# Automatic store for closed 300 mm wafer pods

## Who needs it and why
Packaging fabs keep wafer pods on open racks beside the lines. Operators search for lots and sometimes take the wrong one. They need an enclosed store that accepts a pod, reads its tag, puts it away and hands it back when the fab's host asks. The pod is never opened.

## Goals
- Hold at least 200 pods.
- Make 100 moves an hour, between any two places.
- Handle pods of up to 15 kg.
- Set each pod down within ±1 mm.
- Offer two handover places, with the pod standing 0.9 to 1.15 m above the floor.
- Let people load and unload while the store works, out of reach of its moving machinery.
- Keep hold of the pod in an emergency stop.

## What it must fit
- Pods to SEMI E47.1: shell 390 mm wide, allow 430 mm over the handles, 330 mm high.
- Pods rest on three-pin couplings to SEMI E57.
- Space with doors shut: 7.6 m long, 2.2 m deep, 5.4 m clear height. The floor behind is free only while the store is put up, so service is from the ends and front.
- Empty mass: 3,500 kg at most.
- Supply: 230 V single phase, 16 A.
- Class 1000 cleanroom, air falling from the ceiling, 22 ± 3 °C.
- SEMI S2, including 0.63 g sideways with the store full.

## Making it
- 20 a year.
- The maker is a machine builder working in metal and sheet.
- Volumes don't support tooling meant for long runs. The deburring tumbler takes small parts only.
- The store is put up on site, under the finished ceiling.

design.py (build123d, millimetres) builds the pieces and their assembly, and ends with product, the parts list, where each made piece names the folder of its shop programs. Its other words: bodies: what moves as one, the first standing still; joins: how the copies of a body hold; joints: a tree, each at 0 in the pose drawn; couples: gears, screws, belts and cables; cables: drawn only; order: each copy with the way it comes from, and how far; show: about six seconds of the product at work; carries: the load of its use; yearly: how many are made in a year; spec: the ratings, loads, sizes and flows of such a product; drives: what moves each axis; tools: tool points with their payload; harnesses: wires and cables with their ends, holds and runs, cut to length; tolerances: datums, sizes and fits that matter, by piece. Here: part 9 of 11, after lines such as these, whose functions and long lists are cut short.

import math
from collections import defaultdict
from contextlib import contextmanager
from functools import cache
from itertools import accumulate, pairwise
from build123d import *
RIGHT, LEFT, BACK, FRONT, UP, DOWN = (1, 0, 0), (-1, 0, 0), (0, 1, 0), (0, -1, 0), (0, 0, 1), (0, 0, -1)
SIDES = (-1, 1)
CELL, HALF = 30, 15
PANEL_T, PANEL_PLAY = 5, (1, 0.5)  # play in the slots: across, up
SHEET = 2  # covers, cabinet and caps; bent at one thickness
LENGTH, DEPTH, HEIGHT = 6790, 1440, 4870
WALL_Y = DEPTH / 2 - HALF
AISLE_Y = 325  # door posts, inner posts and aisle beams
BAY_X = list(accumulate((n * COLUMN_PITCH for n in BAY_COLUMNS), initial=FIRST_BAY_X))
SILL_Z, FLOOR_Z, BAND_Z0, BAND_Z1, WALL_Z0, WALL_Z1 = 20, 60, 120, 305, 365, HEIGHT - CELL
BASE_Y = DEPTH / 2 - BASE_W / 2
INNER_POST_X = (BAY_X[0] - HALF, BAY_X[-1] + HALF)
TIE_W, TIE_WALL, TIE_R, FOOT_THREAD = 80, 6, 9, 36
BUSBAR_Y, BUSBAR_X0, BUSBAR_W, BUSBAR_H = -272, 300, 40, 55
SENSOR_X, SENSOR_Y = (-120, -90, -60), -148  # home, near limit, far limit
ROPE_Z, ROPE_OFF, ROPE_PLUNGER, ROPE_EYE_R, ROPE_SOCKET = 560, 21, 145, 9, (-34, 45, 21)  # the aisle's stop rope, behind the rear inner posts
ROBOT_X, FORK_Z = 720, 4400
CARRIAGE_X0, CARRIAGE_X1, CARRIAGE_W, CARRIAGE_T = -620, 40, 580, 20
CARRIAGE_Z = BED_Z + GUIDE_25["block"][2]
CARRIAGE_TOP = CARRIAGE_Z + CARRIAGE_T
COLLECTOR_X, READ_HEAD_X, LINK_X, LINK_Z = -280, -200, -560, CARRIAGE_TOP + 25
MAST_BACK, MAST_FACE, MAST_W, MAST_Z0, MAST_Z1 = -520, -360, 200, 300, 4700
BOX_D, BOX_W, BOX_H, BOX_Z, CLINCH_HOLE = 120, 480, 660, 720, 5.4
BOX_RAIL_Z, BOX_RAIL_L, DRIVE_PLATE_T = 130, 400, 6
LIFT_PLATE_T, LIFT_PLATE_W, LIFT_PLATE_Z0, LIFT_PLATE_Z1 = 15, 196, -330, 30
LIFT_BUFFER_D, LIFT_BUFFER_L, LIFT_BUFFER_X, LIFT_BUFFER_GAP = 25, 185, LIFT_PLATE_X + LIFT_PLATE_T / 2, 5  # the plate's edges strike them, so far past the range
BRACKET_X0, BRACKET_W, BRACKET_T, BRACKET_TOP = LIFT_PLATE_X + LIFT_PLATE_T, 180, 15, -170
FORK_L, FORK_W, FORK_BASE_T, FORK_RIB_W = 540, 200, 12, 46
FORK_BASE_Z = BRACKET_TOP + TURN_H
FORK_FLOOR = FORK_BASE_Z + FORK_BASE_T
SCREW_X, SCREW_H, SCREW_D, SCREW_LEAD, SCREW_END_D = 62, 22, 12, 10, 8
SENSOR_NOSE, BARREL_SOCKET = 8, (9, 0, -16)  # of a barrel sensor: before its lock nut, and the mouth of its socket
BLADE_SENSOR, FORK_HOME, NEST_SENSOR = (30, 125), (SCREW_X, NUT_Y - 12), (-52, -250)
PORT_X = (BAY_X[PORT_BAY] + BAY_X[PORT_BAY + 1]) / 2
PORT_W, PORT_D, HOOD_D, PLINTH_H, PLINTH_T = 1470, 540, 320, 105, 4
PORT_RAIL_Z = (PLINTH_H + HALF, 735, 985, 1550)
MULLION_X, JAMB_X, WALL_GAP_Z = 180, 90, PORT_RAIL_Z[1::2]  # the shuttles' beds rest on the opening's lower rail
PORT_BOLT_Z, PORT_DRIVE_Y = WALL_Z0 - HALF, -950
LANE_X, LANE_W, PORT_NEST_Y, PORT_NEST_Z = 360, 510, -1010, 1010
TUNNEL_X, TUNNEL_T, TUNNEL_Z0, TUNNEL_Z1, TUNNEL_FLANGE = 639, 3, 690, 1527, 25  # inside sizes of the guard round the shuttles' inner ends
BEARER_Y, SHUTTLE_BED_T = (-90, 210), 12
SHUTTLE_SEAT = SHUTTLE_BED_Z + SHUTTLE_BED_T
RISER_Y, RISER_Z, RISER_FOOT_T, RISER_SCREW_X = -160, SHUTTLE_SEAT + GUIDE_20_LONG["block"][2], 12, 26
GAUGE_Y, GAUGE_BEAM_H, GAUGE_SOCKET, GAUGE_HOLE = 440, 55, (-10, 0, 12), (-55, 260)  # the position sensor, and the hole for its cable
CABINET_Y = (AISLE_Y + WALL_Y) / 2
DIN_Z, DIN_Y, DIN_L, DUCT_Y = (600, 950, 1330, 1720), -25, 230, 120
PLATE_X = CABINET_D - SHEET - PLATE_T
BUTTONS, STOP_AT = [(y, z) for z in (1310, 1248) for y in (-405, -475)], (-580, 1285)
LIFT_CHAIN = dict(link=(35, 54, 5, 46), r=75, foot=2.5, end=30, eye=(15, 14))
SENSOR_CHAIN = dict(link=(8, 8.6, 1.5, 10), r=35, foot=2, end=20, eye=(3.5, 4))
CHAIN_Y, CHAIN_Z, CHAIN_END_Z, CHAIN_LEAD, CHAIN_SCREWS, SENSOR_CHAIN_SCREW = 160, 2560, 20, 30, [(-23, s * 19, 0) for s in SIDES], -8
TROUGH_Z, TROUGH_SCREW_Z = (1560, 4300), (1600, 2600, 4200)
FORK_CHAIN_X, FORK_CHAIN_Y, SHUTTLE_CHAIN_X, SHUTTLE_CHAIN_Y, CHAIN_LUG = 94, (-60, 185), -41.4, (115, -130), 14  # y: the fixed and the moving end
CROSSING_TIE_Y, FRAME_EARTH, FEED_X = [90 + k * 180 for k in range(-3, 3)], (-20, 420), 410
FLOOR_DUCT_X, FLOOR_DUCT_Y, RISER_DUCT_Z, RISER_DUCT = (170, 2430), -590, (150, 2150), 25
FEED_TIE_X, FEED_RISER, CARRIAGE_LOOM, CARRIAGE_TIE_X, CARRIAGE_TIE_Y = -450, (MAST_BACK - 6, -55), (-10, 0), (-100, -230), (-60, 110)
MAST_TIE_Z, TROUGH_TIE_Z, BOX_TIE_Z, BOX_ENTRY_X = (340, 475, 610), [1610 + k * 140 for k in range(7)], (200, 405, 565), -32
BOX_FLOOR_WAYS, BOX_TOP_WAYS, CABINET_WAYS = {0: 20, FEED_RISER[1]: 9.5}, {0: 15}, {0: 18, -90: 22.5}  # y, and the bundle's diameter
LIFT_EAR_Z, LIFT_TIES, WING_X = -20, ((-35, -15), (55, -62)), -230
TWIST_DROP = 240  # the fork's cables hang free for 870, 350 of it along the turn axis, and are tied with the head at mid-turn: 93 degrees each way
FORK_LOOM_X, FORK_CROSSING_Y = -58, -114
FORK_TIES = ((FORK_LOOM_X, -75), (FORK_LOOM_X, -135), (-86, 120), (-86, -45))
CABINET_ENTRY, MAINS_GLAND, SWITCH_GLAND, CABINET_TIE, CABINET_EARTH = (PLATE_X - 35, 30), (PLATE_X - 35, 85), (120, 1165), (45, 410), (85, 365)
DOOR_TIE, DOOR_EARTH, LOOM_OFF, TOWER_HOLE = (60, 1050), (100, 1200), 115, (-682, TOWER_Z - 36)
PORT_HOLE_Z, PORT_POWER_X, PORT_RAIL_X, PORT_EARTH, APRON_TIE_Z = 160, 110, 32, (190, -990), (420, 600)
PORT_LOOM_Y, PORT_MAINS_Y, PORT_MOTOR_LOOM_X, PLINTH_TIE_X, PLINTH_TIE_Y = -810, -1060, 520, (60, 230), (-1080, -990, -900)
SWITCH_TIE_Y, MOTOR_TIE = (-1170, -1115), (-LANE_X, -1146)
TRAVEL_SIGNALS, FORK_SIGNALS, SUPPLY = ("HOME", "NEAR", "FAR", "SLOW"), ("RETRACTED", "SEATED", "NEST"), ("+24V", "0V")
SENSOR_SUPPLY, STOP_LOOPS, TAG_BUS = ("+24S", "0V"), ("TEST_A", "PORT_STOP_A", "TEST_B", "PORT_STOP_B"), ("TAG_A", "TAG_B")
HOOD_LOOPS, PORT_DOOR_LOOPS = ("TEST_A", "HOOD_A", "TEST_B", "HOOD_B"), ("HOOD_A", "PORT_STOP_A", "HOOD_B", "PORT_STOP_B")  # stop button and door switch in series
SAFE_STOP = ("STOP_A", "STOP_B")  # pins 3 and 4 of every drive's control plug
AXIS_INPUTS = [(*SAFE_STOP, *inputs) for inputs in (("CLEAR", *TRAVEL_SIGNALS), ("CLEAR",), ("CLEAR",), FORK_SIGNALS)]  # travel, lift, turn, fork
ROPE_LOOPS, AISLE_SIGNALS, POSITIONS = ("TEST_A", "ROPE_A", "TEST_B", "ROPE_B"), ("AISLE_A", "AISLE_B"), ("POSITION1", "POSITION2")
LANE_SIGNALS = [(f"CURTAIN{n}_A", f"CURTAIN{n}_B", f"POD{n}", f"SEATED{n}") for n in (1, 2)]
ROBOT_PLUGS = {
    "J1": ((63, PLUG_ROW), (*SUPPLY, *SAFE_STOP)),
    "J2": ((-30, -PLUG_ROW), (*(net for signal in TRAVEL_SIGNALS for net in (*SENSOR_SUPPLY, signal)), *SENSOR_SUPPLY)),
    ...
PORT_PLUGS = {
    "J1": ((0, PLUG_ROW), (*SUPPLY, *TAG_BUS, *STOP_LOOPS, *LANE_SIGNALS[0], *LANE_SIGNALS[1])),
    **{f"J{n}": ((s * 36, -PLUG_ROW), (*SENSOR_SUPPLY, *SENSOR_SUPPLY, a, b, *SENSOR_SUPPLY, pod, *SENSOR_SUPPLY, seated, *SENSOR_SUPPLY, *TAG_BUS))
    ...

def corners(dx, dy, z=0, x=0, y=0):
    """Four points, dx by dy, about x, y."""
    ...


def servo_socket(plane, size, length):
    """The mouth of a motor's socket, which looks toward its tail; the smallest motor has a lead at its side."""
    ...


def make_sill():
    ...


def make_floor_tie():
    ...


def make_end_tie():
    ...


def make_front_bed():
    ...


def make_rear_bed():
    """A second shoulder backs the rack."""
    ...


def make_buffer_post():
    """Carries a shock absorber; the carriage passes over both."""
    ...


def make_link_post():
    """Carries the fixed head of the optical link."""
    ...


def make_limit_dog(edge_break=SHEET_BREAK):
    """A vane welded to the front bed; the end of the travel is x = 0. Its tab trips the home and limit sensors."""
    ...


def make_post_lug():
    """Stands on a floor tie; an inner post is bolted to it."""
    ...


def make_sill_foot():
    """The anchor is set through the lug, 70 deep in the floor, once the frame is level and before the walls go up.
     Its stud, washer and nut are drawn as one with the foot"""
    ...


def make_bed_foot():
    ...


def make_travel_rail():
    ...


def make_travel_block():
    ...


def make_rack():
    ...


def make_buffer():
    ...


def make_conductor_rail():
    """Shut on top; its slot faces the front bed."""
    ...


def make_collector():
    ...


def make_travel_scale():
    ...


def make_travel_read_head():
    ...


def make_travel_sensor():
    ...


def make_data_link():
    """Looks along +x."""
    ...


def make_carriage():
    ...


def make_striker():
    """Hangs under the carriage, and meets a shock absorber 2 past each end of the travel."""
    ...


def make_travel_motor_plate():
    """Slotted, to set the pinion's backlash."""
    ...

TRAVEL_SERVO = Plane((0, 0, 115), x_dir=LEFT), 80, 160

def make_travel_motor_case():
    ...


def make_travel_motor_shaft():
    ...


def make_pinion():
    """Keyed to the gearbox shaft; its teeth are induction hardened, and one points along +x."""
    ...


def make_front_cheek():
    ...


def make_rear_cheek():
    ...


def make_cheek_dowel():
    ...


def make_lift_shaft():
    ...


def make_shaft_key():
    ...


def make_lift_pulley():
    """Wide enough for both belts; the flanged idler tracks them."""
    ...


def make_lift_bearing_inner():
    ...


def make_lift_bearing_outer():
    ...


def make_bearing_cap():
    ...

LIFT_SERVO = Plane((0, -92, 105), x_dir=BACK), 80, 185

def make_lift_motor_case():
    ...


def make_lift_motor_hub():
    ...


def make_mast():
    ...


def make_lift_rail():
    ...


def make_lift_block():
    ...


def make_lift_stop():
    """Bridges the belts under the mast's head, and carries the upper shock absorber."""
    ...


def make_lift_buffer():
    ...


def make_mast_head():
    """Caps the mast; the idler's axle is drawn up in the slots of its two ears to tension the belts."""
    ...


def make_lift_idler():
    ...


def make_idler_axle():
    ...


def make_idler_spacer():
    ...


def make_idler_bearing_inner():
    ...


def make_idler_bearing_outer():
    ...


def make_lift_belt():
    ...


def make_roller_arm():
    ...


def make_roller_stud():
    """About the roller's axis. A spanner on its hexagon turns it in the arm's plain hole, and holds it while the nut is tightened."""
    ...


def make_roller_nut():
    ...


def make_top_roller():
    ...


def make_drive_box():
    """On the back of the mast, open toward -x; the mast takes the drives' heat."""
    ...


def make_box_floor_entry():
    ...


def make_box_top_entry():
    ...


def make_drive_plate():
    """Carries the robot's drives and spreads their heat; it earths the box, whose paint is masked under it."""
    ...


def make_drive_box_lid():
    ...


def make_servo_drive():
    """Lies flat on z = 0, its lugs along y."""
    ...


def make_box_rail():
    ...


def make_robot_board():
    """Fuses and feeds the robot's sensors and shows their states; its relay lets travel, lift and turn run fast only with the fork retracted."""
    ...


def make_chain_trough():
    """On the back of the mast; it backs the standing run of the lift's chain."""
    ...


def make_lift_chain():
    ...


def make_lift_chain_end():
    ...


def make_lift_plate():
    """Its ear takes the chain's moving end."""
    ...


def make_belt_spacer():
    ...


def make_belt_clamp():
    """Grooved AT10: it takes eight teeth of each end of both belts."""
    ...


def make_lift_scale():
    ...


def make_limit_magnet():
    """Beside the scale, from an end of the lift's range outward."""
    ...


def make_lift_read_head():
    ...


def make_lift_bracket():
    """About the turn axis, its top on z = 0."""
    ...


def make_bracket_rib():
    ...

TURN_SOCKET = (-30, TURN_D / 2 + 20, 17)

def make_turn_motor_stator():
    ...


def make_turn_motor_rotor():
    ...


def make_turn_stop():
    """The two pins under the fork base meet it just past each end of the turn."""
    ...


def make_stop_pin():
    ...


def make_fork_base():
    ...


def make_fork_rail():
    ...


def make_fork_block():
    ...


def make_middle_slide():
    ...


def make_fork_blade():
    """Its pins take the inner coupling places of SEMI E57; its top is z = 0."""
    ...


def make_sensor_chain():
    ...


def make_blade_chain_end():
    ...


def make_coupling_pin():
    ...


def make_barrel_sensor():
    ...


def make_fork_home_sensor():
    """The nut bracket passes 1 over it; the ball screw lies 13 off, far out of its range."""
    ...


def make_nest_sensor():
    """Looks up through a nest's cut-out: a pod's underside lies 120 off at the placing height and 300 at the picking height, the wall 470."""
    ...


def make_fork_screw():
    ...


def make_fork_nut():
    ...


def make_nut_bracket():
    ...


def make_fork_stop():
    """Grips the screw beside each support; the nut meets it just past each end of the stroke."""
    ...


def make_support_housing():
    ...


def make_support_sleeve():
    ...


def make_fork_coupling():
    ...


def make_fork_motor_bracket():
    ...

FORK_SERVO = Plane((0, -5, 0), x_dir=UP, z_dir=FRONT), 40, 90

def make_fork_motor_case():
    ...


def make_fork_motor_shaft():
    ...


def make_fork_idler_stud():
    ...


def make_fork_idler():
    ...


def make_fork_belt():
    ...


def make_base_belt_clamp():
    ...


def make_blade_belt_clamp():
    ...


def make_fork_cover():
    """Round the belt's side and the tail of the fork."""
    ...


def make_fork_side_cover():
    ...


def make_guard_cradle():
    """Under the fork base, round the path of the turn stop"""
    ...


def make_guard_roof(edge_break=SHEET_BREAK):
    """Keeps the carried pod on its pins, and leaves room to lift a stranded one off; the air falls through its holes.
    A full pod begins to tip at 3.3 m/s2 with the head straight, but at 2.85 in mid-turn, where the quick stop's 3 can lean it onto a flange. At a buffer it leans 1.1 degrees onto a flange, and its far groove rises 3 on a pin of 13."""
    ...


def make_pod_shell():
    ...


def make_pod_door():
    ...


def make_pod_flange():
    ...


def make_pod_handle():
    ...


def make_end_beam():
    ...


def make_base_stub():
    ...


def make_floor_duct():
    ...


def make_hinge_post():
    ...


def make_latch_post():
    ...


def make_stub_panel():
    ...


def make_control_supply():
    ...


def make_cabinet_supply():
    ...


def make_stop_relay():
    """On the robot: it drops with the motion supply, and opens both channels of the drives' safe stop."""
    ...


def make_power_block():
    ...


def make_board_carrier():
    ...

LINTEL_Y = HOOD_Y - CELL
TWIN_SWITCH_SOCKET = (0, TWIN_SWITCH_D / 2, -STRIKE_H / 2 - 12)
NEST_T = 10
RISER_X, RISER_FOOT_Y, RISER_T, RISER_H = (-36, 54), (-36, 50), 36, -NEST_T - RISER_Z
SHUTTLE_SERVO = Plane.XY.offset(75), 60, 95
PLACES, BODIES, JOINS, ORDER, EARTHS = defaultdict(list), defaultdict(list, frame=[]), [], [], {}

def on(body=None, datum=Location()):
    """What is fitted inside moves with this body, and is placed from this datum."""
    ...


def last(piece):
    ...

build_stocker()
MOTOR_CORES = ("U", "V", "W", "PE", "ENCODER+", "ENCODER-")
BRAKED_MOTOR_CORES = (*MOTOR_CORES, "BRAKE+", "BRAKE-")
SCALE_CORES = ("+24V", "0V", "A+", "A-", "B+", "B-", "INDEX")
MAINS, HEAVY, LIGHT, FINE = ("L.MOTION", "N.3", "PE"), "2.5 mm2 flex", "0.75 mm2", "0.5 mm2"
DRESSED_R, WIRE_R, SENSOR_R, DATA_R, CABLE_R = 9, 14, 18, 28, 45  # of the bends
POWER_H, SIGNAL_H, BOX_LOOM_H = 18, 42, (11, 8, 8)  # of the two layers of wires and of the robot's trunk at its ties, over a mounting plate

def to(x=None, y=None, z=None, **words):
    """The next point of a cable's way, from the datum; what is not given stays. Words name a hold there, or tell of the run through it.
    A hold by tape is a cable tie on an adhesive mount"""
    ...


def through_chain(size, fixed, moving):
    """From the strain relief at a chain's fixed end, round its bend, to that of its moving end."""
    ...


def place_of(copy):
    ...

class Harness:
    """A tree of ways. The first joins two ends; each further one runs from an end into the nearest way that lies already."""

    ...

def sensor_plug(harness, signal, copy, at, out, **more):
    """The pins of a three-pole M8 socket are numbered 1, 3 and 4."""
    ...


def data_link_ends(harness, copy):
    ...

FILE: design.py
def wire_robot():
    """One trunk, from the carriage's sensors through the drive box, the lift's chain and the turn motor's bore to the blade."""
    (loom_x, loom_y), deck, mast_x, entry_x, plate_x = CARRIAGE_LOOM, CARRIAGE_TOP + 6, MAST_BACK - 9, MAST_BACK + BOX_ENTRY_X, MAST_BACK - SHEET - DRIVE_PLATE_T
    with Harness("Robot", last("Fork cover")) as h:
        for n, signal in enumerate(TRAVEL_SIGNALS, 1):
            h.end(signal, f"Travel sensor-{n}", "M12 4", (0, 0, 74), UP, pins=("+24S", None, "0V", signal), keyed="labels")
        sensor_plug(h, "RETRACTED", "Fork home sensor-1", BARREL_SOCKET, RIGHT, after="Fork home sensor-1")
        sensor_plug(h, "SEATED", "Barrel sensor-1", BARREL_SOCKET, RIGHT, after="Barrel sensor-1")
        sensor_plug(h, "NEST", "Nest sensor-1", (0, 15, 7), BACK, after="Nest sensor-1")
        h.end("travel scale", "Travel read head-1", "M12 8", (0, 0, CARRIAGE_T + 4), UP, keyed="labels")
        h.end("lift scale", "Lift read head-1", "M8 8", (LIFT_PLATE_T / 2 + 6, 0, 0), BACK, after="Lift read head-1")
        h.end("travel", "Travel motor case-1", "M17 8", servo_socket(*TRAVEL_SERVO), UP, keyed="labels")
        h.end("lift", "Lift motor case-1", "M17 8", servo_socket(*LIFT_SERVO), UP, keyed="labels")
        h.end("turn", "Turn motor stator-1", "M17 8", TURN_SOCKET, LEFT, after="@lift bracket")
        h.end("fork", "Fork motor case-1", "lead", servo_socket(*FORK_SERVO), LEFT)
        h.board("Robot board-1", ROBOT_PLUGS, "J2", "J3", "J4", "J5")
        data_link_ends(h, "Data link-2")

        trunk = [20, to(y=SENSOR_Y + 40), to(x=loom_x), to(z=deck), to(y=CARRIAGE_TIE_Y[0], tie="Carriage-1"), to(y=loom_y, r=DATA_R), *(to(x=x, tie="Carriage-1", after="@carriage") for x in CARRIAGE_TIE_X),
                 to(LIFT_BUFFER_X, 40, r=CABLE_R), to(MAST_BACK + 30, 0, r=DATA_R), to(mast_x, 0, MAST_Z0 - 60, r=DATA_R), *(to(z=z, tie="Mast-1") for z in MAST_TIE_Z), to(entry_x, z=BOX_Z - 25), to(z=BOX_Z, by="Box floor entry-1"),
                 BOX_RAIL_Z - 20, *(to(plate_x - high, z=BOX_Z + z, tie="Drive plate-1") for high, z in zip(BOX_LOOM_H, BOX_TIE_Z)), to(entry_x, z=BOX_Z + BOX_H, by="Box top entry-1"), to(z=BOX_Z + BOX_H + 55, r=CABLE_R),
                 to(y=CHAIN_Y, r=CABLE_R), to(MAST_BACK + 9, z=TROUGH_Z[0] - 15, r=CABLE_R), *(to(z=z, tie="Chain trough-1") for z in TROUGH_TIE_Z),
                 *through_chain(LIFT_CHAIN, "Lift chain-1", "Lift chain end-1")]
        with on(datum=Pos(0, 0, FORK_Z)):
            under, floor = BRACKET_TOP - BRACKET_T - 8, FORK_FLOOR + 6
            h.lay("HOME", *trunk, to(z=under, r=CABLE_R), to(x=WING_X, tie="Lift bracket-1"), to(x=WING_X + 70, loose=True, r=60), to(-90, 110, under - TWIST_DROP, r=60), to(6, 4, r=60),
                  to(z=floor, r=CABLE_R), to(FORK_LOOM_X, -12, r=CABLE_R), to(y=FORK_TIES[0][1], tie="Fork base-1"), to(y=FORK_CROSSING_Y, z=FORK_FLOOR + 8), to(x=FORK_RIB_W / 2),
                  to(SCREW_X, z=FORK_FLOOR + 2, by="tape", on="Fork base-1", after="Fork base-1"), to(x=FORK_CHAIN_X), *through_chain(SENSOR_CHAIN, "Sensor chain-1", "Blade chain end-1"),
                  to(y=BLADE_SENSOR[1], z=BARREL_SOCKET[2]), "SEATED", r=SENSOR_R)
            h.lay("fork", to(x=-FORK_RIB_W / 2), to(FORK_LOOM_X, z=floor + 6), to(y=FORK_TIES[1][1], z=floor - 1, tie="Fork base-1"), r=CABLE_R, sweep=-1)
            h.lay("NEST", to(FORK_LOOM_X, FORK_TIES[1][1] - 10, floor), r=10)
            h.lay("RETRACTED", to(-16, z=FORK_BASE_Z - 2, by="tape", on="Fork base-1"), to(x=FORK_LOOM_X - 2, z=FORK_BASE_Z - 5), to(z=floor + 6), to(FORK_TIES[2][0], FORK_HOME[1] - 25),
                  *(to(x, y, FORK_FLOOR + 2, tie="Fork base-1") for x, y in FORK_TIES[2:]), to(y=FORK_TIES[0][1] - 20), sweep=-1)
            h.lay("turn", 25, to(WING_X + CABLE_R, CHAIN_Y, under), r=CABLE_R, sweep=-1)
            first, second = (to(None, y, z, tie="Lift plate-1") for y, z in LIFT_TIES)
            h.lay("lift scale", first, 25, to(None, LIFT_TIES[1][0] - 25, LIFT_TIES[1][1]), second, to(y=LIFT_PLATE_W / 2 + 15), r=DATA_R + 8, sweep=-1)
        for signal in TRAVEL_SIGNALS[1:]:
            h.lay(signal, 20, to(y=SENSOR_Y + 40), r=SENSOR_R)
        h.lay("travel scale", 32, to(x=loom_x), to(y=CARRIAGE_TIE_Y[1] + 25, z=deck - 3), to(y=CARRIAGE_TIE_Y[1], tie="Carriage-1"), r=DATA_R)
        for key in ("link data", "link power"):
            h.lay(key, 15, to(mast_x, 0, MAST_TIE_Z[0] - DATA_R), r=DATA_R, into="HOME")
        h.lay("travel", 30, to(mast_x, 0, MAST_TIE_Z[2] - CABLE_R), r=CABLE_R)
        h.lay("lift", CABLE_R, to(x=mast_x - 16), to(y=-45, z=MAST_TIE_Z[2] - 50), r=CABLE_R)
        for ref in ("J2", "J3", "J4", "J5"):
            h.lay(ref, 30, to(y=0), r=SENSOR_R + 4, sweep=-1 if ref == "J2" else 1, into="HOME")

        h.cable("0.25", "J2", "link power", SENSOR_SUPPLY, 0.13)
        for signals, kind, ref in ((TRAVEL_SIGNALS, "0.25", "J2"), (FORK_SIGNALS, "0.14 robot", "J3")):
            for signal in signals:
                h.cable(kind, ref, signal, (*SENSOR_SUPPLY, signal))
        h.patch("link data", "drive 1 net in")
        for n, (axis, amps, inputs) in enumerate(zip(("travel", "lift", "turn", "fork"), (4.2, 5, 1.7, 1), AXIS_INPUTS), 1):
            ends = {socket: h.drive(n, socket) for socket in ("motor", "control", "scale", "net in")[:max(5 - n, 2)]}
            upward = {"motor": n > 2, "scale": n == 2}
            for socket, key in ends.items():
                r, sweep = {"motor": CABLE_R, "control": WIRE_R}.get(socket, DATA_R), 1 if upward.get(socket) else -1
                tie = (n + sweep) // 2
                h.lay(key, to(plate_x - BOX_LOOM_H[tie], 0), to(z=BOX_Z + BOX_TIE_Z[tie] - sweep * r), r=r, sweep=sweep, into="HOME")
            h.cable(("0.5 screened hybrid", "0.5 screened hybrid", "0.5 screened hybrid robot", "0.25 screened hybrid robot")[n - 1], ends["motor"], axis, BRAKED_MOTOR_CORES if n < 3 else MOTOR_CORES, amps, 3, axis)
            h.wires(FINE, "J4" if n < 3 else "J5", ends["control"], SUPPLY, 0.63 if n < 3 else 0.21)
            h.wires(FINE, "J4" if n < 3 else "J5", ends["control"], inputs)
            if n < 3:
                h.cable("0.14 screened" + " robot" * (n == 2), ends["scale"], f"{axis} scale", SCALE_CORES + ("LIMIT",) * (n == 2), 0.05, of=axis)
    with Harness("Robot board supply", "Control supply-1") as h:
        h.board("Robot board-1", ROBOT_PLUGS, "J1")
        h.lay(h.terminals("supply", "Control supply-1", 1, 60), 20, to(plate_x - 85, -110), to(y=h.starts["J1"][0].Y), to(x=plate_x - 55), to(z=h.starts["J1"][0].Z), "J1")
        h.lay(h.terminals("relay", "Stop relay-1", 1, 60), 20)
        h.wires(LIGHT, "supply", "J1", SUPPLY, 2)
        h.wires(FINE, "supply", "relay", ["+24V"] * 2)
        h.wires(FINE, "relay", "J1", SAFE_STOP)
    for n in (1, 2, 3):
        with Harness(f"Drive link {n}", last("Fork cover")) as h:
            ends = h.drive(n, "net out"), h.drive(n + 1, "net in")
            h.lay(ends[0], DATA_R, to(plate_x - 50, 0, sum(h.starts[key][0].Z for key in ends) / 2), ends[1], r=DATA_R)
            h.patch(*ends)

    with Harness("Robot mains", last("Fork cover")) as h:
        x, y = FEED_RISER
        h.end("collector", "Collector-1", "lead", (0, 0, CARRIAGE_Z - FLOOR_Z), UP)
        h.lay("collector", to(z=deck + 35), to(x=COLLECTOR_X - 60), to(FEED_TIE_X + 30, z=deck), to(x=FEED_TIE_X, tie="Carriage-1"), to(x=x), to(y=SENSOR_Y, tie="Carriage-1"), to(y=y),
              *(to(z=z, tie="Mast-1") for z in MAST_TIE_Z), to(entry_x, z=BOX_Z - 25), to(z=BOX_Z, by="Box floor entry-1"), 30, h.terminals("in", "Power block-1", -1, POWER_H, -15), r=CABLE_R - 8)
        h.cable("2.5", "collector", "in", (*MAINS, "L.CONTROL"), 10)
    with Harness("Drive box mains", last("Fork cover")) as h:
        h.lay(h.drive(4, "mains"), 18, to(y=-70), to(z=BOX_Z + BOX_RAIL_Z + 55), to(x=plate_x - 32), h.terminals("out", "Power block-1", 1, 32, pitch=4.8))
        for n, amps in zip((1, 2, 3, 4), (3.6, 4.8, 1, 0.5)):
            if n < 4:
                h.lay(h.drive(n, "mains"), 18)
            h.wires(HEAVY, "out", f"drive {n} mains", MAINS, amps)
    with Harness("Drive box supply", "Control supply-1") as h:
        h.lay(h.terminals("supply", "Control supply-1", -1, 60), 30, to(y=-85), to(x=plate_x - POWER_H), h.terminals("out", "Power block-1", -1, POWER_H, 15))
        h.lay(h.terminals("relay", "Stop relay-1", -1, 60), 30)
        h.lay(h.earth("box", EARTHS["robot"], FRONT, after=EARTHS["robot"]), 22, to(z=BOX_Z + 50), r=DRESSED_R)
        h.wires(LIGHT, "out", "supply", ("L.CONTROL", *MAINS[1:]), 0.3)
        h.wires(HEAVY, "out", "relay", MAINS[:2])
        h.wires(HEAVY, "out", "box", ["PE"])


def cabinet_looms(harness, height, rows, r=WIRE_R):
    """A loom along each row of terminals into the duct; rows: the ends of each, from the farthest on."""
    for first, *others in rows:
        at, out = harness.starts[first]
        z = min(DIN_Z, key=lambda rail: abs(rail - at.Z)) + out.Z * LOOM_OFF
        harness.lay(first, to(z=z), to(PLATE_X - height, CABINET_Y + DUCT_Y - 35), r=r)
        for key in others:
            harness.lay(key, to(z=z), r=r)

def wire_mains():
    x, duct_y, crossing_x, mid_z = PLATE_X - POWER_H, CABINET_Y + DUCT_Y, BAY_X[0] - TIE_W / 2 - 9, (SILL_Z + FLOOR_Z) / 2
    with Harness("Inlet", last("Switch gland nut")) as h:
        h.end("site", "Mains gland-1", "open", (0, 0, WALL_Z0), DOWN)
        del h.form["ends"]["site"]["on"]
        h.lay("site", to(z=WALL_Z0 - 15, by="Mains gland-1"), 60, h.terminals("strip", "Terminal strip-1", -1, POWER_H, -90), r=CABLE_R)
        h.cable("2.5", "site", "strip", ("L", "N", "PE"), 13)

    with Harness("Cabinet mains", "@cabinet door") as h:
        for key, copy in (("main", "Main breaker-1"), ("control", "Control breaker-1"), ("filter", "Mains filter-1"), ("first", "Contactor-1"), ("second", "Contactor-2")):
            h.terminals(f"{key} top", copy, 1, POWER_H, pitch=8)
            h.terminals(f"{key} foot", copy, -1, POWER_H, pitch=8)
        h.terminals("supply", "Cabinet supply-1", -1, POWER_H)
        h.terminals("strip", "Terminal strip-1", 1, POWER_H, -68)
        h.lay("second top", to(z=DIN_Z[2] + LOOM_OFF), to(y=duct_y), to(z=DIN_Z[0] + LOOM_OFF, duct="Wiring duct-1"), to(y=h.starts["strip"][0].Y), "strip")
        h.lay("first top", to(z=DIN_Z[2] + LOOM_OFF))
        cabinet_looms(h, POWER_H, (("second foot", "first foot"), ("filter top", "control top", "main top"), ("supply", "filter foot", "control foot", "main foot")))
        h.end("isolator", "Isolator-1", "ferrule", (-27, 0, 30), LEFT, BACK, pitch=12)
        mount, wall = place_of("Tie mount-1").position, (CABINET_TIE[0], WALL_Y - HALF - 7, WALL_Z0 + CABINET_TIE[1])
        h.lay("isolator", 50, to(mount.X + 10, mount.Y), to(z=mount.Z, tie="Tie mount-1"), to(15, mount.Y - 60, (mount.Z + wall[2]) / 2, loose=True), to(*wall, tie="Cabinet-1"),
              to(z=DIN_Z[0] + LOOM_OFF - 25), to(y=h.starts["strip"][0].Y), to(x=x - 30), r=SENSOR_R)
        h.lay(h.earth("case", "Earth stud-1", LEFT), 15)
        h.lay(h.earth("door", "Earth stud-2", DOWN), 20)
        h.wires(HEAVY, "strip", "isolator", ("L", "N"), 13)
        h.wires(HEAVY, "isolator", "main top", ("L.1", "N.1"), 13)
        h.wires(HEAVY, "main foot", "filter foot", ("L.2", "N.2"), 13)
        h.wires(HEAVY, "filter top", "control top", ("L.3", "N.3"), 0.8)
        for a, b, net in (("filter top", "first top", "L.3"), ("first foot", "second top", "L.4"), ("second foot", "strip", "L.MOTION"), ("filter top", "strip", "N.3")):
            h.wires(HEAVY, a, b, [net], 12)
        h.wires(LIGHT, "control foot", "supply", ("L.CONTROL", "N.CONTROL"), 1)
        h.wires(LIGHT, "control foot", "strip", ["L.CONTROL"], 0.3)
        for key in ("filter foot", "supply", "case", "door"):
            h.wires(HEAVY, "strip", key, ["PE"])

    with Harness("Field mains", last("Switch gland nut")) as h:
        h.lay(h.terminals("port", "Power block-2", 1, POWER_H), 35, to(y=PORT_LOOM_Y, z=PORT_HOLE_Z), to(y=-BASE_Y + 40), to(y=FLOOR_DUCT_Y + 20, z=FLOOR_Z + 50),
              to(FLOOR_DUCT_X[1] + 40, z=FLOOR_Z + 7), to(x=crossing_x, duct="Floor duct-1"), to(y=CROSSING_TIE_Y[0] - 30, z=mid_z), *(to(crossing_x + 4 * (k < 2), y, tie="Floor tie-1") for k, y in enumerate(CROSSING_TIE_Y)),
              to(y=CABINET_Y + CABINET_ENTRY[1]), to(x=CABINET_ENTRY[0]), to(z=WALL_Z0, by="Cabinet entry-1"), 50, h.terminals("strip", "Terminal strip-1", -1, POWER_H, -58), r=CABLE_R - 8)
        h.lay(h.end("rail", "Conductor rail-1", "ferrule", (FEED_X - BUSBAR_X0, -BUSBAR_W, BUSBAR_H / 2), RIGHT, BACK, pitch=6), 40,
              to(FEED_X + 60, z=SILL_Z), to(crossing_x, CROSSING_TIE_Y[2] - 40, mid_z), r=CABLE_R - 8)
        h.lay(h.earth("frame", EARTHS["frame"], LEFT), to(x=crossing_x))
        h.cable("2.5", "strip", "rail", (*MAINS, "L.CONTROL"), 10)
        h.cable("2.5", "strip", "port", MAINS, 2)
        h.wires("4 mm2 flex", "strip", "frame", ["PE"])

    with Harness("Port mains", EARTHS["port"]) as h, on(datum=Pos(PORT_X, 0, PLINTH_H)):
        def from_drive(n):
            return h.drive(n, "mains"), 18, to(y=PORT_MAINS_Y), to(z=6)

        ties = [to(x=x, tie="Port plinth-1") for x in sorted(s * x for s in SIDES for x in PLINTH_TIE_X)]
        h.lay(*from_drive(5), *ties[:3], to(x=PORT_POWER_X), to(y=PORT_MAINS_Y + 40, z=POWER_H), h.terminals("block", "Power block-2", -1, POWER_H))
        h.lay(*from_drive(6), ties[3], to(x=PORT_POWER_X))
        h.lay(h.earth("earth", EARTHS["port"], FRONT), to(y=PORT_MAINS_Y, z=6))
        for n in (5, 6):
            h.wires(HEAVY, "block", f"drive {n} mains", MAINS, 1)
        h.wires(HEAVY, "block", "earth", ["PE"])


def wire_controls():
    """From the controller and the safety relay by the terminal strip to the operator's side, the data link and the port."""
    duct_y, crossing_x, mid_z, riser_x, loom_x = CABINET_Y + DUCT_Y, TIE_W + 12, (SILL_Z + FLOOR_Z) / 2, CELL + RISER_DUCT / 2, 95
    entry_y, panel_x = CABINET_Y + CABINET_ENTRY[1] + min(CABINET_WAYS), HALF + PANEL_T / 2 + 3
    buttons = {"Start": ("START", "START_LAMP", "0V"), "Request": ("REQUEST",), "Reset": ("RESET", "RESET_LAMP", "0V"), "Halt": ("HALT",)}
    inputs, lamps, tower = ("START", "REQUEST", "RESET", "HALT"), ("START_LAMP", "RESET_LAMP"), ("GREEN", "AMBER", "RED", "BUZZER")
    stop_loops = ("TEST_A", "PANEL_STOP_A", "TEST_B", "PANEL_STOP_B")
    with Harness("Controls", last("Switch gland nut")) as h:
        for key, copy, side, x, pitch in (("outputs", "Controller-1", 1, 0, 5), ("inputs", "Controller-1", -1, 0, 5), ("switch", "Network switch-1", -1, 0, 5),
                                          ("safety out", "Safety relay-1", 1, 0, 3.5), ("safety in", "Safety relay-1", -1, 0, 3.5), ("first", "Contactor-1", 1, 0, 8),
                                          ("second", "Contactor-2", 1, 0, 8), ("supply", "Cabinet supply-1", 1, 0, 5), ("strip", "Terminal strip-1", 1, 34, 3.5), ("field", "Terminal strip-1", -1, 34, 3.5)):
            h.terminals(key, copy, side, SIGNAL_H, x, pitch)
        for key, copy, x, height in (("bus", "Controller-1", 50, SIGNAL_H), *((f"net {k + 1}", "Network switch-1", x, height) for k, (x, height, _) in enumerate(corners(20, 20, 0, 0, SIGNAL_H + 10)))):
            h.terminals(key, copy, 1, height, x, by="RJ45")
        for key, side in (("strip 2", 1), ("field 2", -1)):
            h.terminals(key, "Terminal strip-1", side, SIGNAL_H - 14, 60, 3.5)
        h.terminals("serial", "Controller-1", -1, SIGNAL_H, 50, by="pluggable 3.81 3")
        h.board("Port board-1", PORT_PLUGS, "J1", "J4", "J5", "J9")
        h.lay("net 3", to(z=DIN_Z[3] + LOOM_OFF), to(y=duct_y, r=DATA_R), to(z=DIN_Z[0] - LOOM_OFF, duct="Wiring duct-1", r=DATA_R), to(CABINET_ENTRY[0], entry_y, r=DATA_R),
              to(z=WALL_Z0, by="Cabinet entry-1"), to(z=mid_z), to(x=crossing_x), *(to(crossing_x - 3 * (y < -AISLE_Y), y, tie="End tie-1") for y in CROSSING_TIE_Y[-2::-1]), to(y=FLOOR_DUCT_Y - 18, z=FLOOR_Z + 11),
              to(x=PORT_X - 60, duct="Floor duct-1"), to(PORT_X, z=PORT_HOLE_Z), to(y=-DEPTH / 2 - 20), to(y=h.starts["J1"][0].Y, z=PORT_HOLE_Z + 45), "J1", r=CABLE_R - 5)
        for key in ("net 4", "net 1", "net 2", "bus", "outputs"):
            h.lay(key, to(z=DIN_Z[3] + LOOM_OFF), to(PLATE_X - SIGNAL_H, h.starts[key][0].Y + 45), r=DATA_R, into="net 3")
        cabinet_looms(h, SIGNAL_H, (("switch", "inputs"), ("strip",)), DATA_R)
        cabinet_looms(h, SIGNAL_H, (("safety out", "second", "first"), ("safety in",), ("supply",)), SENSOR_R)
        for key in ("field", "field 2"):
            h.lay(key, 40, to(CABINET_ENTRY[0], entry_y, DIN_Z[0] - LOOM_OFF - 30), r=CABLE_R, into="net 3")
        h.lay("strip 2", to(z=DIN_Z[0] + LOOM_OFF), to(PLATE_X - SIGNAL_H, h.starts["strip"][0].Y + 50), r=DATA_R, into="strip")
        h.lay("serial", to(z=DIN_Z[3] - LOOM_OFF), r=DATA_R)
        h.lay("J9", to(z=PORT_HOLE_Z + 45), to(PORT_X, PORT_LOOM_Y + 8, PORT_HOLE_Z + 15), r=DATA_R, sweep=-1, into="net 3")
        h.lay(h.end("rope", "Rope switch-1", "M12 4", ROPE_SOCKET, LEFT, after="Rope switch-1"), 30, to(INNER_POST_X[0] + 9, AISLE_Y + HALF + 3, ROPE_Z - 170),
              *(to(z=z, by="tape", on="Inner post-2", after="Inner post-2") for z in (WALL_Z0 - 15, 230)), 40, to(INNER_POST_X[0] - 60, AISLE_Y + 45), r=DATA_R, sweep=-1, into="net 3")
        h.end("tower", "Tower pole-1", "lead", (0, 8, -16), DOWN)
        h.lay("tower", to(z=TOWER_HOLE[1]), to(-20, -WALL_Y - 60), to(y=-WALL_Y - 15, strip="tower cores"), to(y=TOWER_HOLE[0]), to(x=riser_x), to(panel_x, TOWER_HOLE[0] + 60),
              *(to(y=-CABINET_Y + s * 75, by="tape", on="Tower panel-1") for s in SIDES), to(riser_x, -AISLE_Y - 50), to(y=-AISLE_Y), to(z=RISER_DUCT_Z[0] - 35, duct="Riser duct-1", r=CABLE_R),
              to(crossing_x + 25, -AISLE_Y - 30, FLOOR_Z + 25, r=CABLE_R), to(crossing_x, -AISLE_Y + 25, mid_z, r=CABLE_R), r=SENSOR_R + 2, sweep=-1)
        h.lay(h.end("buzzer", "Buzzer-1", "ferrule", (0, 0, -42), DOWN, BACK, pitch=6), 8, to(y=-WALL_Y - 75), r=8)
        h.end("stop", "Emergency stop-1", "ferrule", (0, 0, -42), DOWN, RIGHT, pitch=4)
        h.lay("stop", to(x=loom_x), to(y=BUTTONS[0][0] + 30, strip="panel cores"), 25, to(riser_x, -AISLE_Y, STOP_AT[1] - 30), r=CABLE_R - 10)
        for name in buttons:
            h.lay(h.end(name, f"{name} button-1", "ferrule", (0, 0, -42), DOWN, RIGHT, pitch=4), to(x=loom_x))
        h.lay(h.end("screen data", "Screen case-1", "RJ45", (-40, -50, -38), DOWN, RIGHT), 26, to(y=-AISLE_Y - 60), r=DATA_R)
        h.lay(h.end("screen", "Screen case-1", "pluggable 5.08 2", (35, -50, -38), DOWN, RIGHT), to(x=loom_x), to(z=STOP_AT[1]))
        data_link_ends(h, "Data link-1")
        for key in ("link data", "link power"):
            h.lay(key, 28, to(y=90), to(z=FLOOR_Z + 75), to(crossing_x, 25, FLOOR_Z + 25), r=DATA_R, sweep=-1, into="net 3")
        with on(datum=Pos(PORT_X, 0, PLINTH_H)):
            for n, s, (first, *others) in zip((1, 2), SIDES, (("net out", "net in", "control"), ("control", "net in"))):
                h.lay(h.drive(4 + n, first), to(y=PORT_LOOM_Y), to(x=s * (PLINTH_TIE_X[1] + 42)), to(s * (PLINTH_TIE_X[1] + 10), z=6), to(x=s * PLINTH_TIE_X[1], tie="Port plinth-1"), to(x=s * 40), r=DATA_R, sweep=-1)
                for socket in others:
                    h.lay(h.drive(4 + n, socket), to(y=PORT_LOOM_Y), r=DATA_R)
                h.lay(f"J{3 + n}", 15, to(y=PORT_LOOM_Y - 40), to(s * 80, PORT_LOOM_Y, 6), sweep=-1)
                h.wires(FINE, f"J{3 + n}", f"drive {4 + n} control", PORT_PLUGS[f"J{3 + n}"][1], 0.2)

        h.wires(LIGHT, "supply", "strip", SUPPLY, 2.4)
        h.wires(LIGHT, "supply", "strip", ("+24V.PORT", "0V"), 1.6)
        for key in ("outputs", "safety out", "switch"):
            h.wires(FINE, "strip", key, SUPPLY, 0.8)
        h.wires(FINE, "strip", "outputs", (*lamps, *tower))
        h.wires(FINE, "strip", "inputs", (*inputs, *(net for lane in LANE_SIGNALS for net in lane[2:])))
        h.cable("0.34 screened twisted-pair", "strip 2", "serial", TAG_BUS)
        h.wires(FINE, "strip 2", "safety in", (*ROPE_LOOPS[1::2], *PORT_PLUGS["J9"][1]))
        h.wires(FINE, "strip", "safety in", (*stop_loops, *STOP_LOOPS[1::2], *(net for lane in LANE_SIGNALS for net in lane[:2]), "RESET"))
        h.wires(FINE, "safety out", "inputs", ["SAFE"])
        h.wires(FINE, "outputs", "safety in", ["UNLOCK_REQUEST"])
        h.wires(FINE, "safety out", "first", ("COIL1", "0V", "MIRROR"), 0.2)
        h.wires(FINE, "first", "second", ["MIRROR.1"])
        h.wires(FINE, "safety out", "second", ("COIL2", "0V", "MIRROR.2"), 0.2)
        h.cable("0.5", "field", "panel cores", (*SUPPLY, *inputs, *lamps, *stop_loops), 0.5)
        h.wires(FINE, "panel cores", "stop", stop_loops)
        h.wires(FINE, "panel cores", "screen", SUPPLY, 0.42)
        for name, nets in buttons.items():
            h.wires(FINE, "panel cores", name, ("+24V", *nets))
        h.cable("0.34", "field", "tower cores", ("0V", *tower), 0.2, 1)
        h.wires("0.34 mm2", "tower cores", "tower", ("0V", *tower[:3]))
        h.wires("0.34 mm2", "tower cores", "buzzer", ("0V", "BUZZER"))
        h.cable("0.34", "field", "link power", SUPPLY, 0.13)
        h.cable("0.34 twisted-pair", "field", "J1", ("+24V.PORT>+24V", *PORT_PLUGS["J1"][1][1:]), 1.6)
        h.cable("0.34", "field 2", "J9", PORT_PLUGS["J9"][1])
        h.cable("0.34", "field 2", "rope", ROPE_LOOPS)
        for a, b in (("bus", "net 1"), ("net 2", "screen data"), ("net 3", "drive 5 net in"), ("drive 5 net out", "drive 6 net in"), ("net 4", "link data")):
            h.patch(a, b)

    with Harness("Door switch", last("Switch gland nut")) as h:
        h.end("switch", "Door switch-1", "M12 8", (25, 0, 65), UP)
        h.lay("switch", to(z=WALL_Z0 + SWITCH_GLAND[1]), to(y=AISLE_Y - 45), to(x=SWITCH_GLAND[0]), to(y=AISLE_Y + 5, by="Switch gland-1"), 70,
              h.terminals("safety", "Safety relay-1", 1, 70, pitch=3.5), r=DATA_R - 5)
        h.cable("0.25", "safety", "switch", (*SUPPLY, "TEST_A", "DOOR_A", "TEST_B", "DOOR_B", "UNLOCK", "LOCKED"), 0.3)


def curtain_pair(harness, plug, piece, first, signals):
    """The ends and cables of a light curtain's sender and receiver, from the copy first on."""
    ends = [harness.end(f"{piece.lower()} {k}", f"{piece}-{k}", "M12 5", (0, 0, -12), DOWN, pins=("+24S", signals[0], "0V", signals[1]), keyed="labels") for k in (first, first + 1)]
    for key, nets in zip(ends, ((), signals)):
        harness.cable("0.34", plug, key, (*SENSOR_SUPPLY, *nets), 0.09)
    return ends


def wire_port():
    """From the port's middle."""
    bearer_z, spine_z, pier_y, riser_y = PORT_RAIL_Z[1], PORT_RAIL_Z[1] + HALF + 8, -WALL_Y - 9, -DEPTH / 2 - 14
    front_y, rear_y = (PORT_NEST_Y + y - HALF - 3 for y in BEARER_Y)
    with Harness("Port", "@port") as h:
        h.board("Port board-1", PORT_PLUGS, "J2", "J3", "J6", "J8")
        h.lay(h.end("stop", "Emergency stop-2", "ferrule", (0, 0, -42), DOWN, RIGHT, pitch=4), 30, to(x=0), to(z=WALL_GAP_Z[1] - 35), to(y=pier_y),
              *(to(z=z, by="tape", on="Pier panel-1") for z in (1450, 1270, 1090, 910)), to(y=riser_y, z=spine_z + 40), to(z=bearer_z - 50),
              *(to(y=pier_y - 5, z=z, tie="Apron panel-1") for z in APRON_TIE_Z[::-1]), to(y=riser_y, z=WALL_Z0), to(z=PORT_HOLE_Z + 85), to(h.starts["J6"][0].X - PORT_X, h.starts["J6"][0].Y), "J6", r=SENSOR_R + 2)
        h.cable("0.34", "J6", "stop", HOOD_LOOPS)
        h.lay("J8", to(z=PORT_HOLE_Z + 85), to(-8, PORT_DRIVE_Y + 50), r=DATA_R, sweep=-1, into="stop")
        for n, s, (a, b, pod, seated) in zip((1, 2), SIDES, LANE_SIGNALS):
            plug = f"J{n + 1}"
            sender, receiver = curtain_pair(h, plug, "Light curtain", 2 * n - 1, (a, b))
            reader = h.end(f"reader {n}", f"Tag reader-{n}", "M12 5", (0, 0, -12), DOWN, pins=("+24S", "TAG_A", "0V", "TAG_B"), keyed="labels")
            h.lay(plug, to(z=PORT_HOLE_Z + 85), to(0, PORT_DRIVE_Y + 50), r=DATA_R, sweep=-1, into="stop")
            h.lay(sender, to(z=spine_z), to(0, front_y - 35), *[to(y=PORT_NEST_Y + y, by="tape", on=f"Shuttle bearer-{k}") for k, y in enumerate(BEARER_Y, 1)] * (n == 1), r=DATA_R)
            h.lay(receiver, to(z=bearer_z), to(y=front_y), *(to(x=s * x, by="tape", on="Shuttle bearer-1") for x in (620, 490, 200)), to(x=s * 130), to(s * 60, front_y - 34, spine_z), to(0, front_y - 34, spine_z), r=DATA_R)
            h.lay(reader, to(z=spine_z + 20), r=DATA_R + 10)
            h.lay(sensor_plug(h, pod, f"Pod sensor-{n}", (0, 11, -10), BACK), 20, to(x=s * (LANE_X - 45)), to(s * (LANE_X - 95), LINTEL_Y + HALF + 3, WALL_GAP_Z[1] - 35),
                  to(x=s * LANE_X / 2, by="tape", on="Lintel-1"), to(x=s * 30), r=DATA_R)
            sensor_plug(h, seated, f"Barrel sensor-{1 + n}", BARREL_SOCKET, RIGHT)
            chain = through_chain(SENSOR_CHAIN, f"Sensor chain-{1 + n}", f"Shuttle chain end-{n}")[::-1]
            with on(datum=Pos(s * LANE_X, PORT_NEST_Y)):
                lane = [to(y=-90, z=PORT_NEST_Z - NEST_T - 2, by="tape", on=f"Port nest-{n}"), to(y=RISER_Y), to(x=RISER_X[0] - 2),
                        to(z=PORT_NEST_Z - 70, by="tape", on=f"Shuttle riser-{n}"), 35, to(SHUTTLE_CHAIN_X, SHUTTLE_CHAIN_Y[1] + 50), to(z=chain[0]["to"].Z), *chain, to(y=SHUTTLE_CHAIN_Y[0] + 45)]
            h.lay(seated, *lane, to(z=bearer_z + PANEL_T), to(y=rear_y), to(x=s * 200, by="tape", on="Catch tray-1"), to(x=s * 50), to(0, rear_y - 15, spine_z), r=SENSOR_R + 4)
            for key, kind, nets, amps in ((pod, "0.25", [pod], 0.02), (seated, "0.14 robot", [seated], 0.02), (reader, "0.34 twisted-pair", TAG_BUS, 0.2)):
                h.cable(kind, plug, key, (*SENSOR_SUPPLY, *nets), amps)
        for n, s, bar, position in zip((1, 2), SIDES, curtain_pair(h, "J8", "Aisle curtain", 1, AISLE_SIGNALS), POSITIONS):
            h.lay(bar, 35, to(y=-AISLE_Y - 70), to(x=s * (TUNNEL_X - 3), z=bearer_z + 65), *(to(y=y, by="tape", on="Port tunnel-1") for y in (-460, -600)), to(y=rear_y + CELL + 6), to(z=bearer_z),
                  *(to(x=s * x, by="tape", on="Shuttle bearer-2", after="@bearer frame") for x in (580, 390, 200)), to(x=s * 120), r=DATA_R, into="stop")
            with on(datum=Pos(s * LANE_X, PORT_NEST_Y, PORT_NEST_Z)):
                bed = [to(x=GAUGE_HOLE[0] - 5), to(GAUGE_HOLE[0], GAUGE_Y - 60, SHUTTLE_SEAT + 3), to(y=GAUGE_Y - 100, by="tape", on=f"Shuttle bed-{n}"), to(y=GAUGE_HOLE[1])]
            h.lay(sensor_plug(h, position, f"Position sensor-{n}", GAUGE_SOCKET, LEFT), *bed, to(z=bearer_z), r=SENSOR_R, into=bar)
            h.cable("0.14", "J8", position, (*SENSOR_SUPPLY, position), 0.06)
    for n, s in zip((1, 2), SIDES):
        with Harness(f"Shuttle motor {n}", last("Hood top")) as h:
            h.end("motor", f"Shuttle motor case-{n}", "M17 8", servo_socket(*SHUTTLE_SERVO), UP)
            h.lay("motor", to(z=PLINTH_H + 4), *[to(*MOTOR_TIE, tie="Port plinth-1")] * (n == 1), to(x=s * PORT_MOTOR_LOOM_X), *(to(y=y, tie="Port plinth-1") for y in PLINTH_TIE_Y),
                  to(y=PORT_LOOM_Y + 25), to(s * LANE_X, z=PLINTH_H + 22), h.drive(4 + n, "motor"), r=CABLE_R)
            h.cable("0.5 screened hybrid", f"drive {4 + n} motor", "motor", MOTOR_CORES, 1.5, 3, f"shuttle {n}")
    with Harness("Port doors", "@bearer frame") as h, on(datum=Pos(0, 0, PLINTH_H)):
        h.board("Port board-1", PORT_PLUGS, "J7")
        h.lay(h.end("switch", "Port door switch-1", "M12 4", TWIN_SWITCH_SOCKET, DOWN), to(z=3), *(to(y=y, tie="Port plinth-1") for y in SWITCH_TIE_Y), 20,
              to(PORT_PLUGS["J7"][0][0], PORT_MAINS_Y + 30, 75), to(y=h.starts["J7"][0].Y), "J7", r=DATA_R)
        h.cable("0.34", "J7", "switch", PORT_DOOR_LOOPS)


with on(datum=Pos(ROBOT_X, 0, 0)):
    wire_robot()
wire_mains()
wire_controls()
with on(datum=Pos(PORT_X, 0)):
    wire_port()


def copies(piece, shape):
    return [place * shape for place in PLACES[piece]]


if __name__ == "__main__":
    assembly = Compound(children=[
        *copies("Sill", make_sill()),  # Sill
        *copies("Floor tie", make_floor_tie()),  # Floor tie
        *copies("End tie", make_end_tie()),  # End tie
        *copies("Front bed", make_front_bed()),  # Front bed
        *copies("Rear bed", make_rear_bed()),  # Rear bed
        *copies("Buffer post", make_buffer_post()),  # Buffer post
        *copies("Link post", make_link_post()),  # Link post
        *copies("Limit dog", make_limit_dog()),  # Limit dog
        *copies("Post lug", make_post_lug()),  # Post lug
        *copies("Sill foot", make_sill_foot()),  # Sill foot
        *copies("Bed foot", make_bed_foot()),  # Bed foot
        *copies("Travel rail", make_travel_rail()),  # Travel rail
        *copies("Travel block", make_travel_block()),  # Travel block
        *copies("Rack", make_rack()),  # Rack
        *copies("Travel scale", make_travel_scale()),  # Travel scale
        *copies("Conductor rail", make_conductor_rail()),  # Conductor rail
        *copies("Collector", make_collector()),  # Collector
        *copies("Buffer", make_buffer()),  # Buffer
        *copies("Data link", make_data_link()),  # Data link
        *copies("Floor duct", make_floor_duct()),  # Floor duct
        *copies("Lift shaft", make_lift_shaft()),  # Lift shaft
        *copies("Shaft key", make_shaft_key()),  # Shaft key
        *copies("Lift pulley", make_lift_pulley()),  # Lift pulley
        *copies("Front cheek", make_front_cheek()),  # Front cheek
        *copies("Lift bearing inner", make_lift_bearing_inner()),  # Lift bearing inner
        *copies("Lift bearing outer", make_lift_bearing_outer()),  # Lift bearing outer
        *copies("Rear cheek", make_rear_cheek()),  # Rear cheek
        *copies("Cheek dowel", make_cheek_dowel()),  # Cheek dowel
        *copies("Bearing cap", make_bearing_cap()),  # Bearing cap
        *copies("Carriage", make_carriage()),  # Carriage
        *copies("Striker", make_striker()),  # Striker
        *copies("Lift buffer", make_lift_buffer()),  # Lift buffer
        *copies("Travel read head", make_travel_read_head()),  # Travel read head
        *copies("Travel sensor", make_travel_sensor()),  # Travel sensor
        *copies("Travel motor plate", make_travel_motor_plate()),  # Travel motor plate
        *copies("Travel motor case", make_travel_motor_case()),  # Travel motor case
        *copies("Travel motor shaft", make_travel_motor_shaft()),  # Travel motor shaft
        *copies("Pinion", make_pinion()),  # Pinion
        *copies("Mast", make_mast()),  # Mast
        *copies("Lift rail", make_lift_rail()),  # Lift rail
        *copies("Lift block", make_lift_block()),  # Lift block
        *copies("Lift stop", make_lift_stop()),  # Lift stop
        *copies("Lift scale", make_lift_scale()),  # Lift scale
        *copies("Limit magnet", make_limit_magnet()),  # Limit magnet
        *copies("Mast head", make_mast_head()),  # Mast head
        *copies("Lift idler", make_lift_idler()),  # Lift idler
        *copies("Idler bearing inner", make_idler_bearing_inner()),  # Idler bearing inner
        *copies("Idler bearing outer", make_idler_bearing_outer()),  # Idler bearing outer
        *copies("Idler spacer", make_idler_spacer()),  # Idler spacer
        *copies("Idler axle", make_idler_axle()),  # Idler axle
        *copies("Roller arm", make_roller_arm()),  # Roller arm
        *copies("Roller stud", make_roller_stud()),  # Roller stud
        *copies("Roller nut", make_roller_nut()),  # Roller nut
        *copies("Top roller", make_top_roller()),  # Top roller
        *copies("Chain trough", make_chain_trough()),  # Chain trough
        *copies("Lift chain", make_lift_chain()),  # Lift chain
        *copies("Lift motor case", make_lift_motor_case()),  # Lift motor case
        *copies("Lift motor hub", make_lift_motor_hub()),  # Lift motor hub
        *copies("Lift belt", make_lift_belt()),  # Lift belt
        *copies("Drive box", make_drive_box()),  # Drive box
        *copies("Drive plate", make_drive_plate()),  # Drive plate
        *copies("Box rail", make_box_rail()),  # Box rail
        *copies("Board carrier", make_board_carrier()),  # Board carrier
        *copies("Robot board", make_robot_board()),  # Robot board
        *copies("Power block", make_power_block()),  # Power block
        *copies("Stop relay", make_stop_relay()),  # Stop relay
        *copies("Control supply", make_control_supply()),  # Control supply
        *copies("Cabinet supply", make_cabinet_supply()),  # Cabinet supply
        *copies("Servo drive", make_servo_drive()),  # Servo drive
        *copies("Box floor entry", make_box_floor_entry()),  # Box floor entry
        *copies("Box top entry", make_box_top_entry()),  # Box top entry
        *copies("Lift plate", make_lift_plate()),  # Lift plate
        *copies("Bracket rib", make_bracket_rib()),  # Bracket rib
        *copies("Lift bracket", make_lift_bracket()),  # Lift bracket
        *copies("Turn stop", make_turn_stop()),  # Turn stop
        *copies("Turn motor stator", make_turn_motor_stator()),  # Turn motor stator
        *copies("Turn motor rotor", make_turn_motor_rotor()),  # Turn motor rotor
        *copies("Belt spacer", make_belt_spacer()),  # Belt spacer
        *copies("Belt clamp", make_belt_clamp()),  # Belt clamp
        *copies("Lift read head", make_lift_read_head()),  # Lift read head
        *copies("Lift chain end", make_lift_chain_end()),  # Lift chain end
        *copies("Fork base", make_fork_base()),  # Fork base
        *copies("Stop pin", make_stop_pin()),  # Stop pin
        *copies("Fork rail", make_fork_rail()),  # Fork rail
        *copies("Fork block", make_fork_block()),  # Fork block
        *copies("Nest sensor", make_nest_sensor()),  # Nest sensor
        *copies("Fork screw", make_fork_screw()),  # Fork screw
        *copies("Fork nut", make_fork_nut()),  # Fork nut
        *copies("Nut bracket", make_nut_bracket()),  # Nut bracket
        *copies("Fork stop", make_fork_stop()),  # Fork stop
        *copies("Support housing", make_support_housing()),  # Support housing
        *copies("Support sleeve", make_support_sleeve()),  # Support sleeve
        *copies("Fork coupling", make_fork_coupling()),  # Fork coupling
        *copies("Fork motor bracket", make_fork_motor_bracket()),  # Fork motor bracket
        *copies("Fork motor case", make_fork_motor_case()),  # Fork motor case
        *copies("Fork motor shaft", make_fork_motor_shaft()),  # Fork motor shaft
        *copies("Sensor chain", make_sensor_chain()),  # Sensor chain
        *copies("Middle slide", make_middle_slide()),  # Middle slide
        *copies("Fork idler stud", make_fork_idler_stud()),  # Fork idler stud
        *copies("Fork idler", make_fork_idler()),  # Fork idler
        *copies("Fork belt", make_fork_belt()),  # Fork belt
        *copies("Base belt clamp", make_base_belt_clamp()),  # Base belt clamp
        *copies("Fork blade", make_fork_blade()),  # Fork blade
        *copies("Coupling pin", make_coupling_pin()),  # Coupling pin
        *copies("Barrel sensor", make_barrel_sensor()),  # Barrel sensor
        *copies("Fork home sensor", make_fork_home_sensor()),  # Fork home sensor
        *copies("Blade chain end", make_blade_chain_end()),  # Blade chain end
        *copies("Blade belt clamp", make_blade_belt_clamp()),  # Blade belt clamp
        *copies("Fork side cover", make_fork_side_cover()),  # Fork side cover
        *copies("Fork cover", make_fork_cover()),  # Fork cover
        *copies("Pod shell", make_pod_shell()),  # Pod shell
        *copies("Pod door", make_pod_door()),  # Pod door
        *copies("Pod flange", make_pod_flange()),  # Pod flange
        *copies("Pod handle", make_pod_handle()),  # Pod handle
        *copies("Guard cradle", make_guard_cradle()),  # Guard cradle
        *copies("Guard roof", make_guard_roof()),  # Guard roof
        *copies("Drive box lid", make_drive_box_lid()),  # Drive box lid
        *copies("End beam", make_end_beam()),  # End beam
        *copies("Hinge post", make_hinge_post()),  # Hinge post
        *copies("Base stub", make_base_stub()),  # Base stub
        *copies("Stub panel", make_stub_panel()),  # Stub panel
        *copies("Latch post", make_latch_post()),  # Latch post
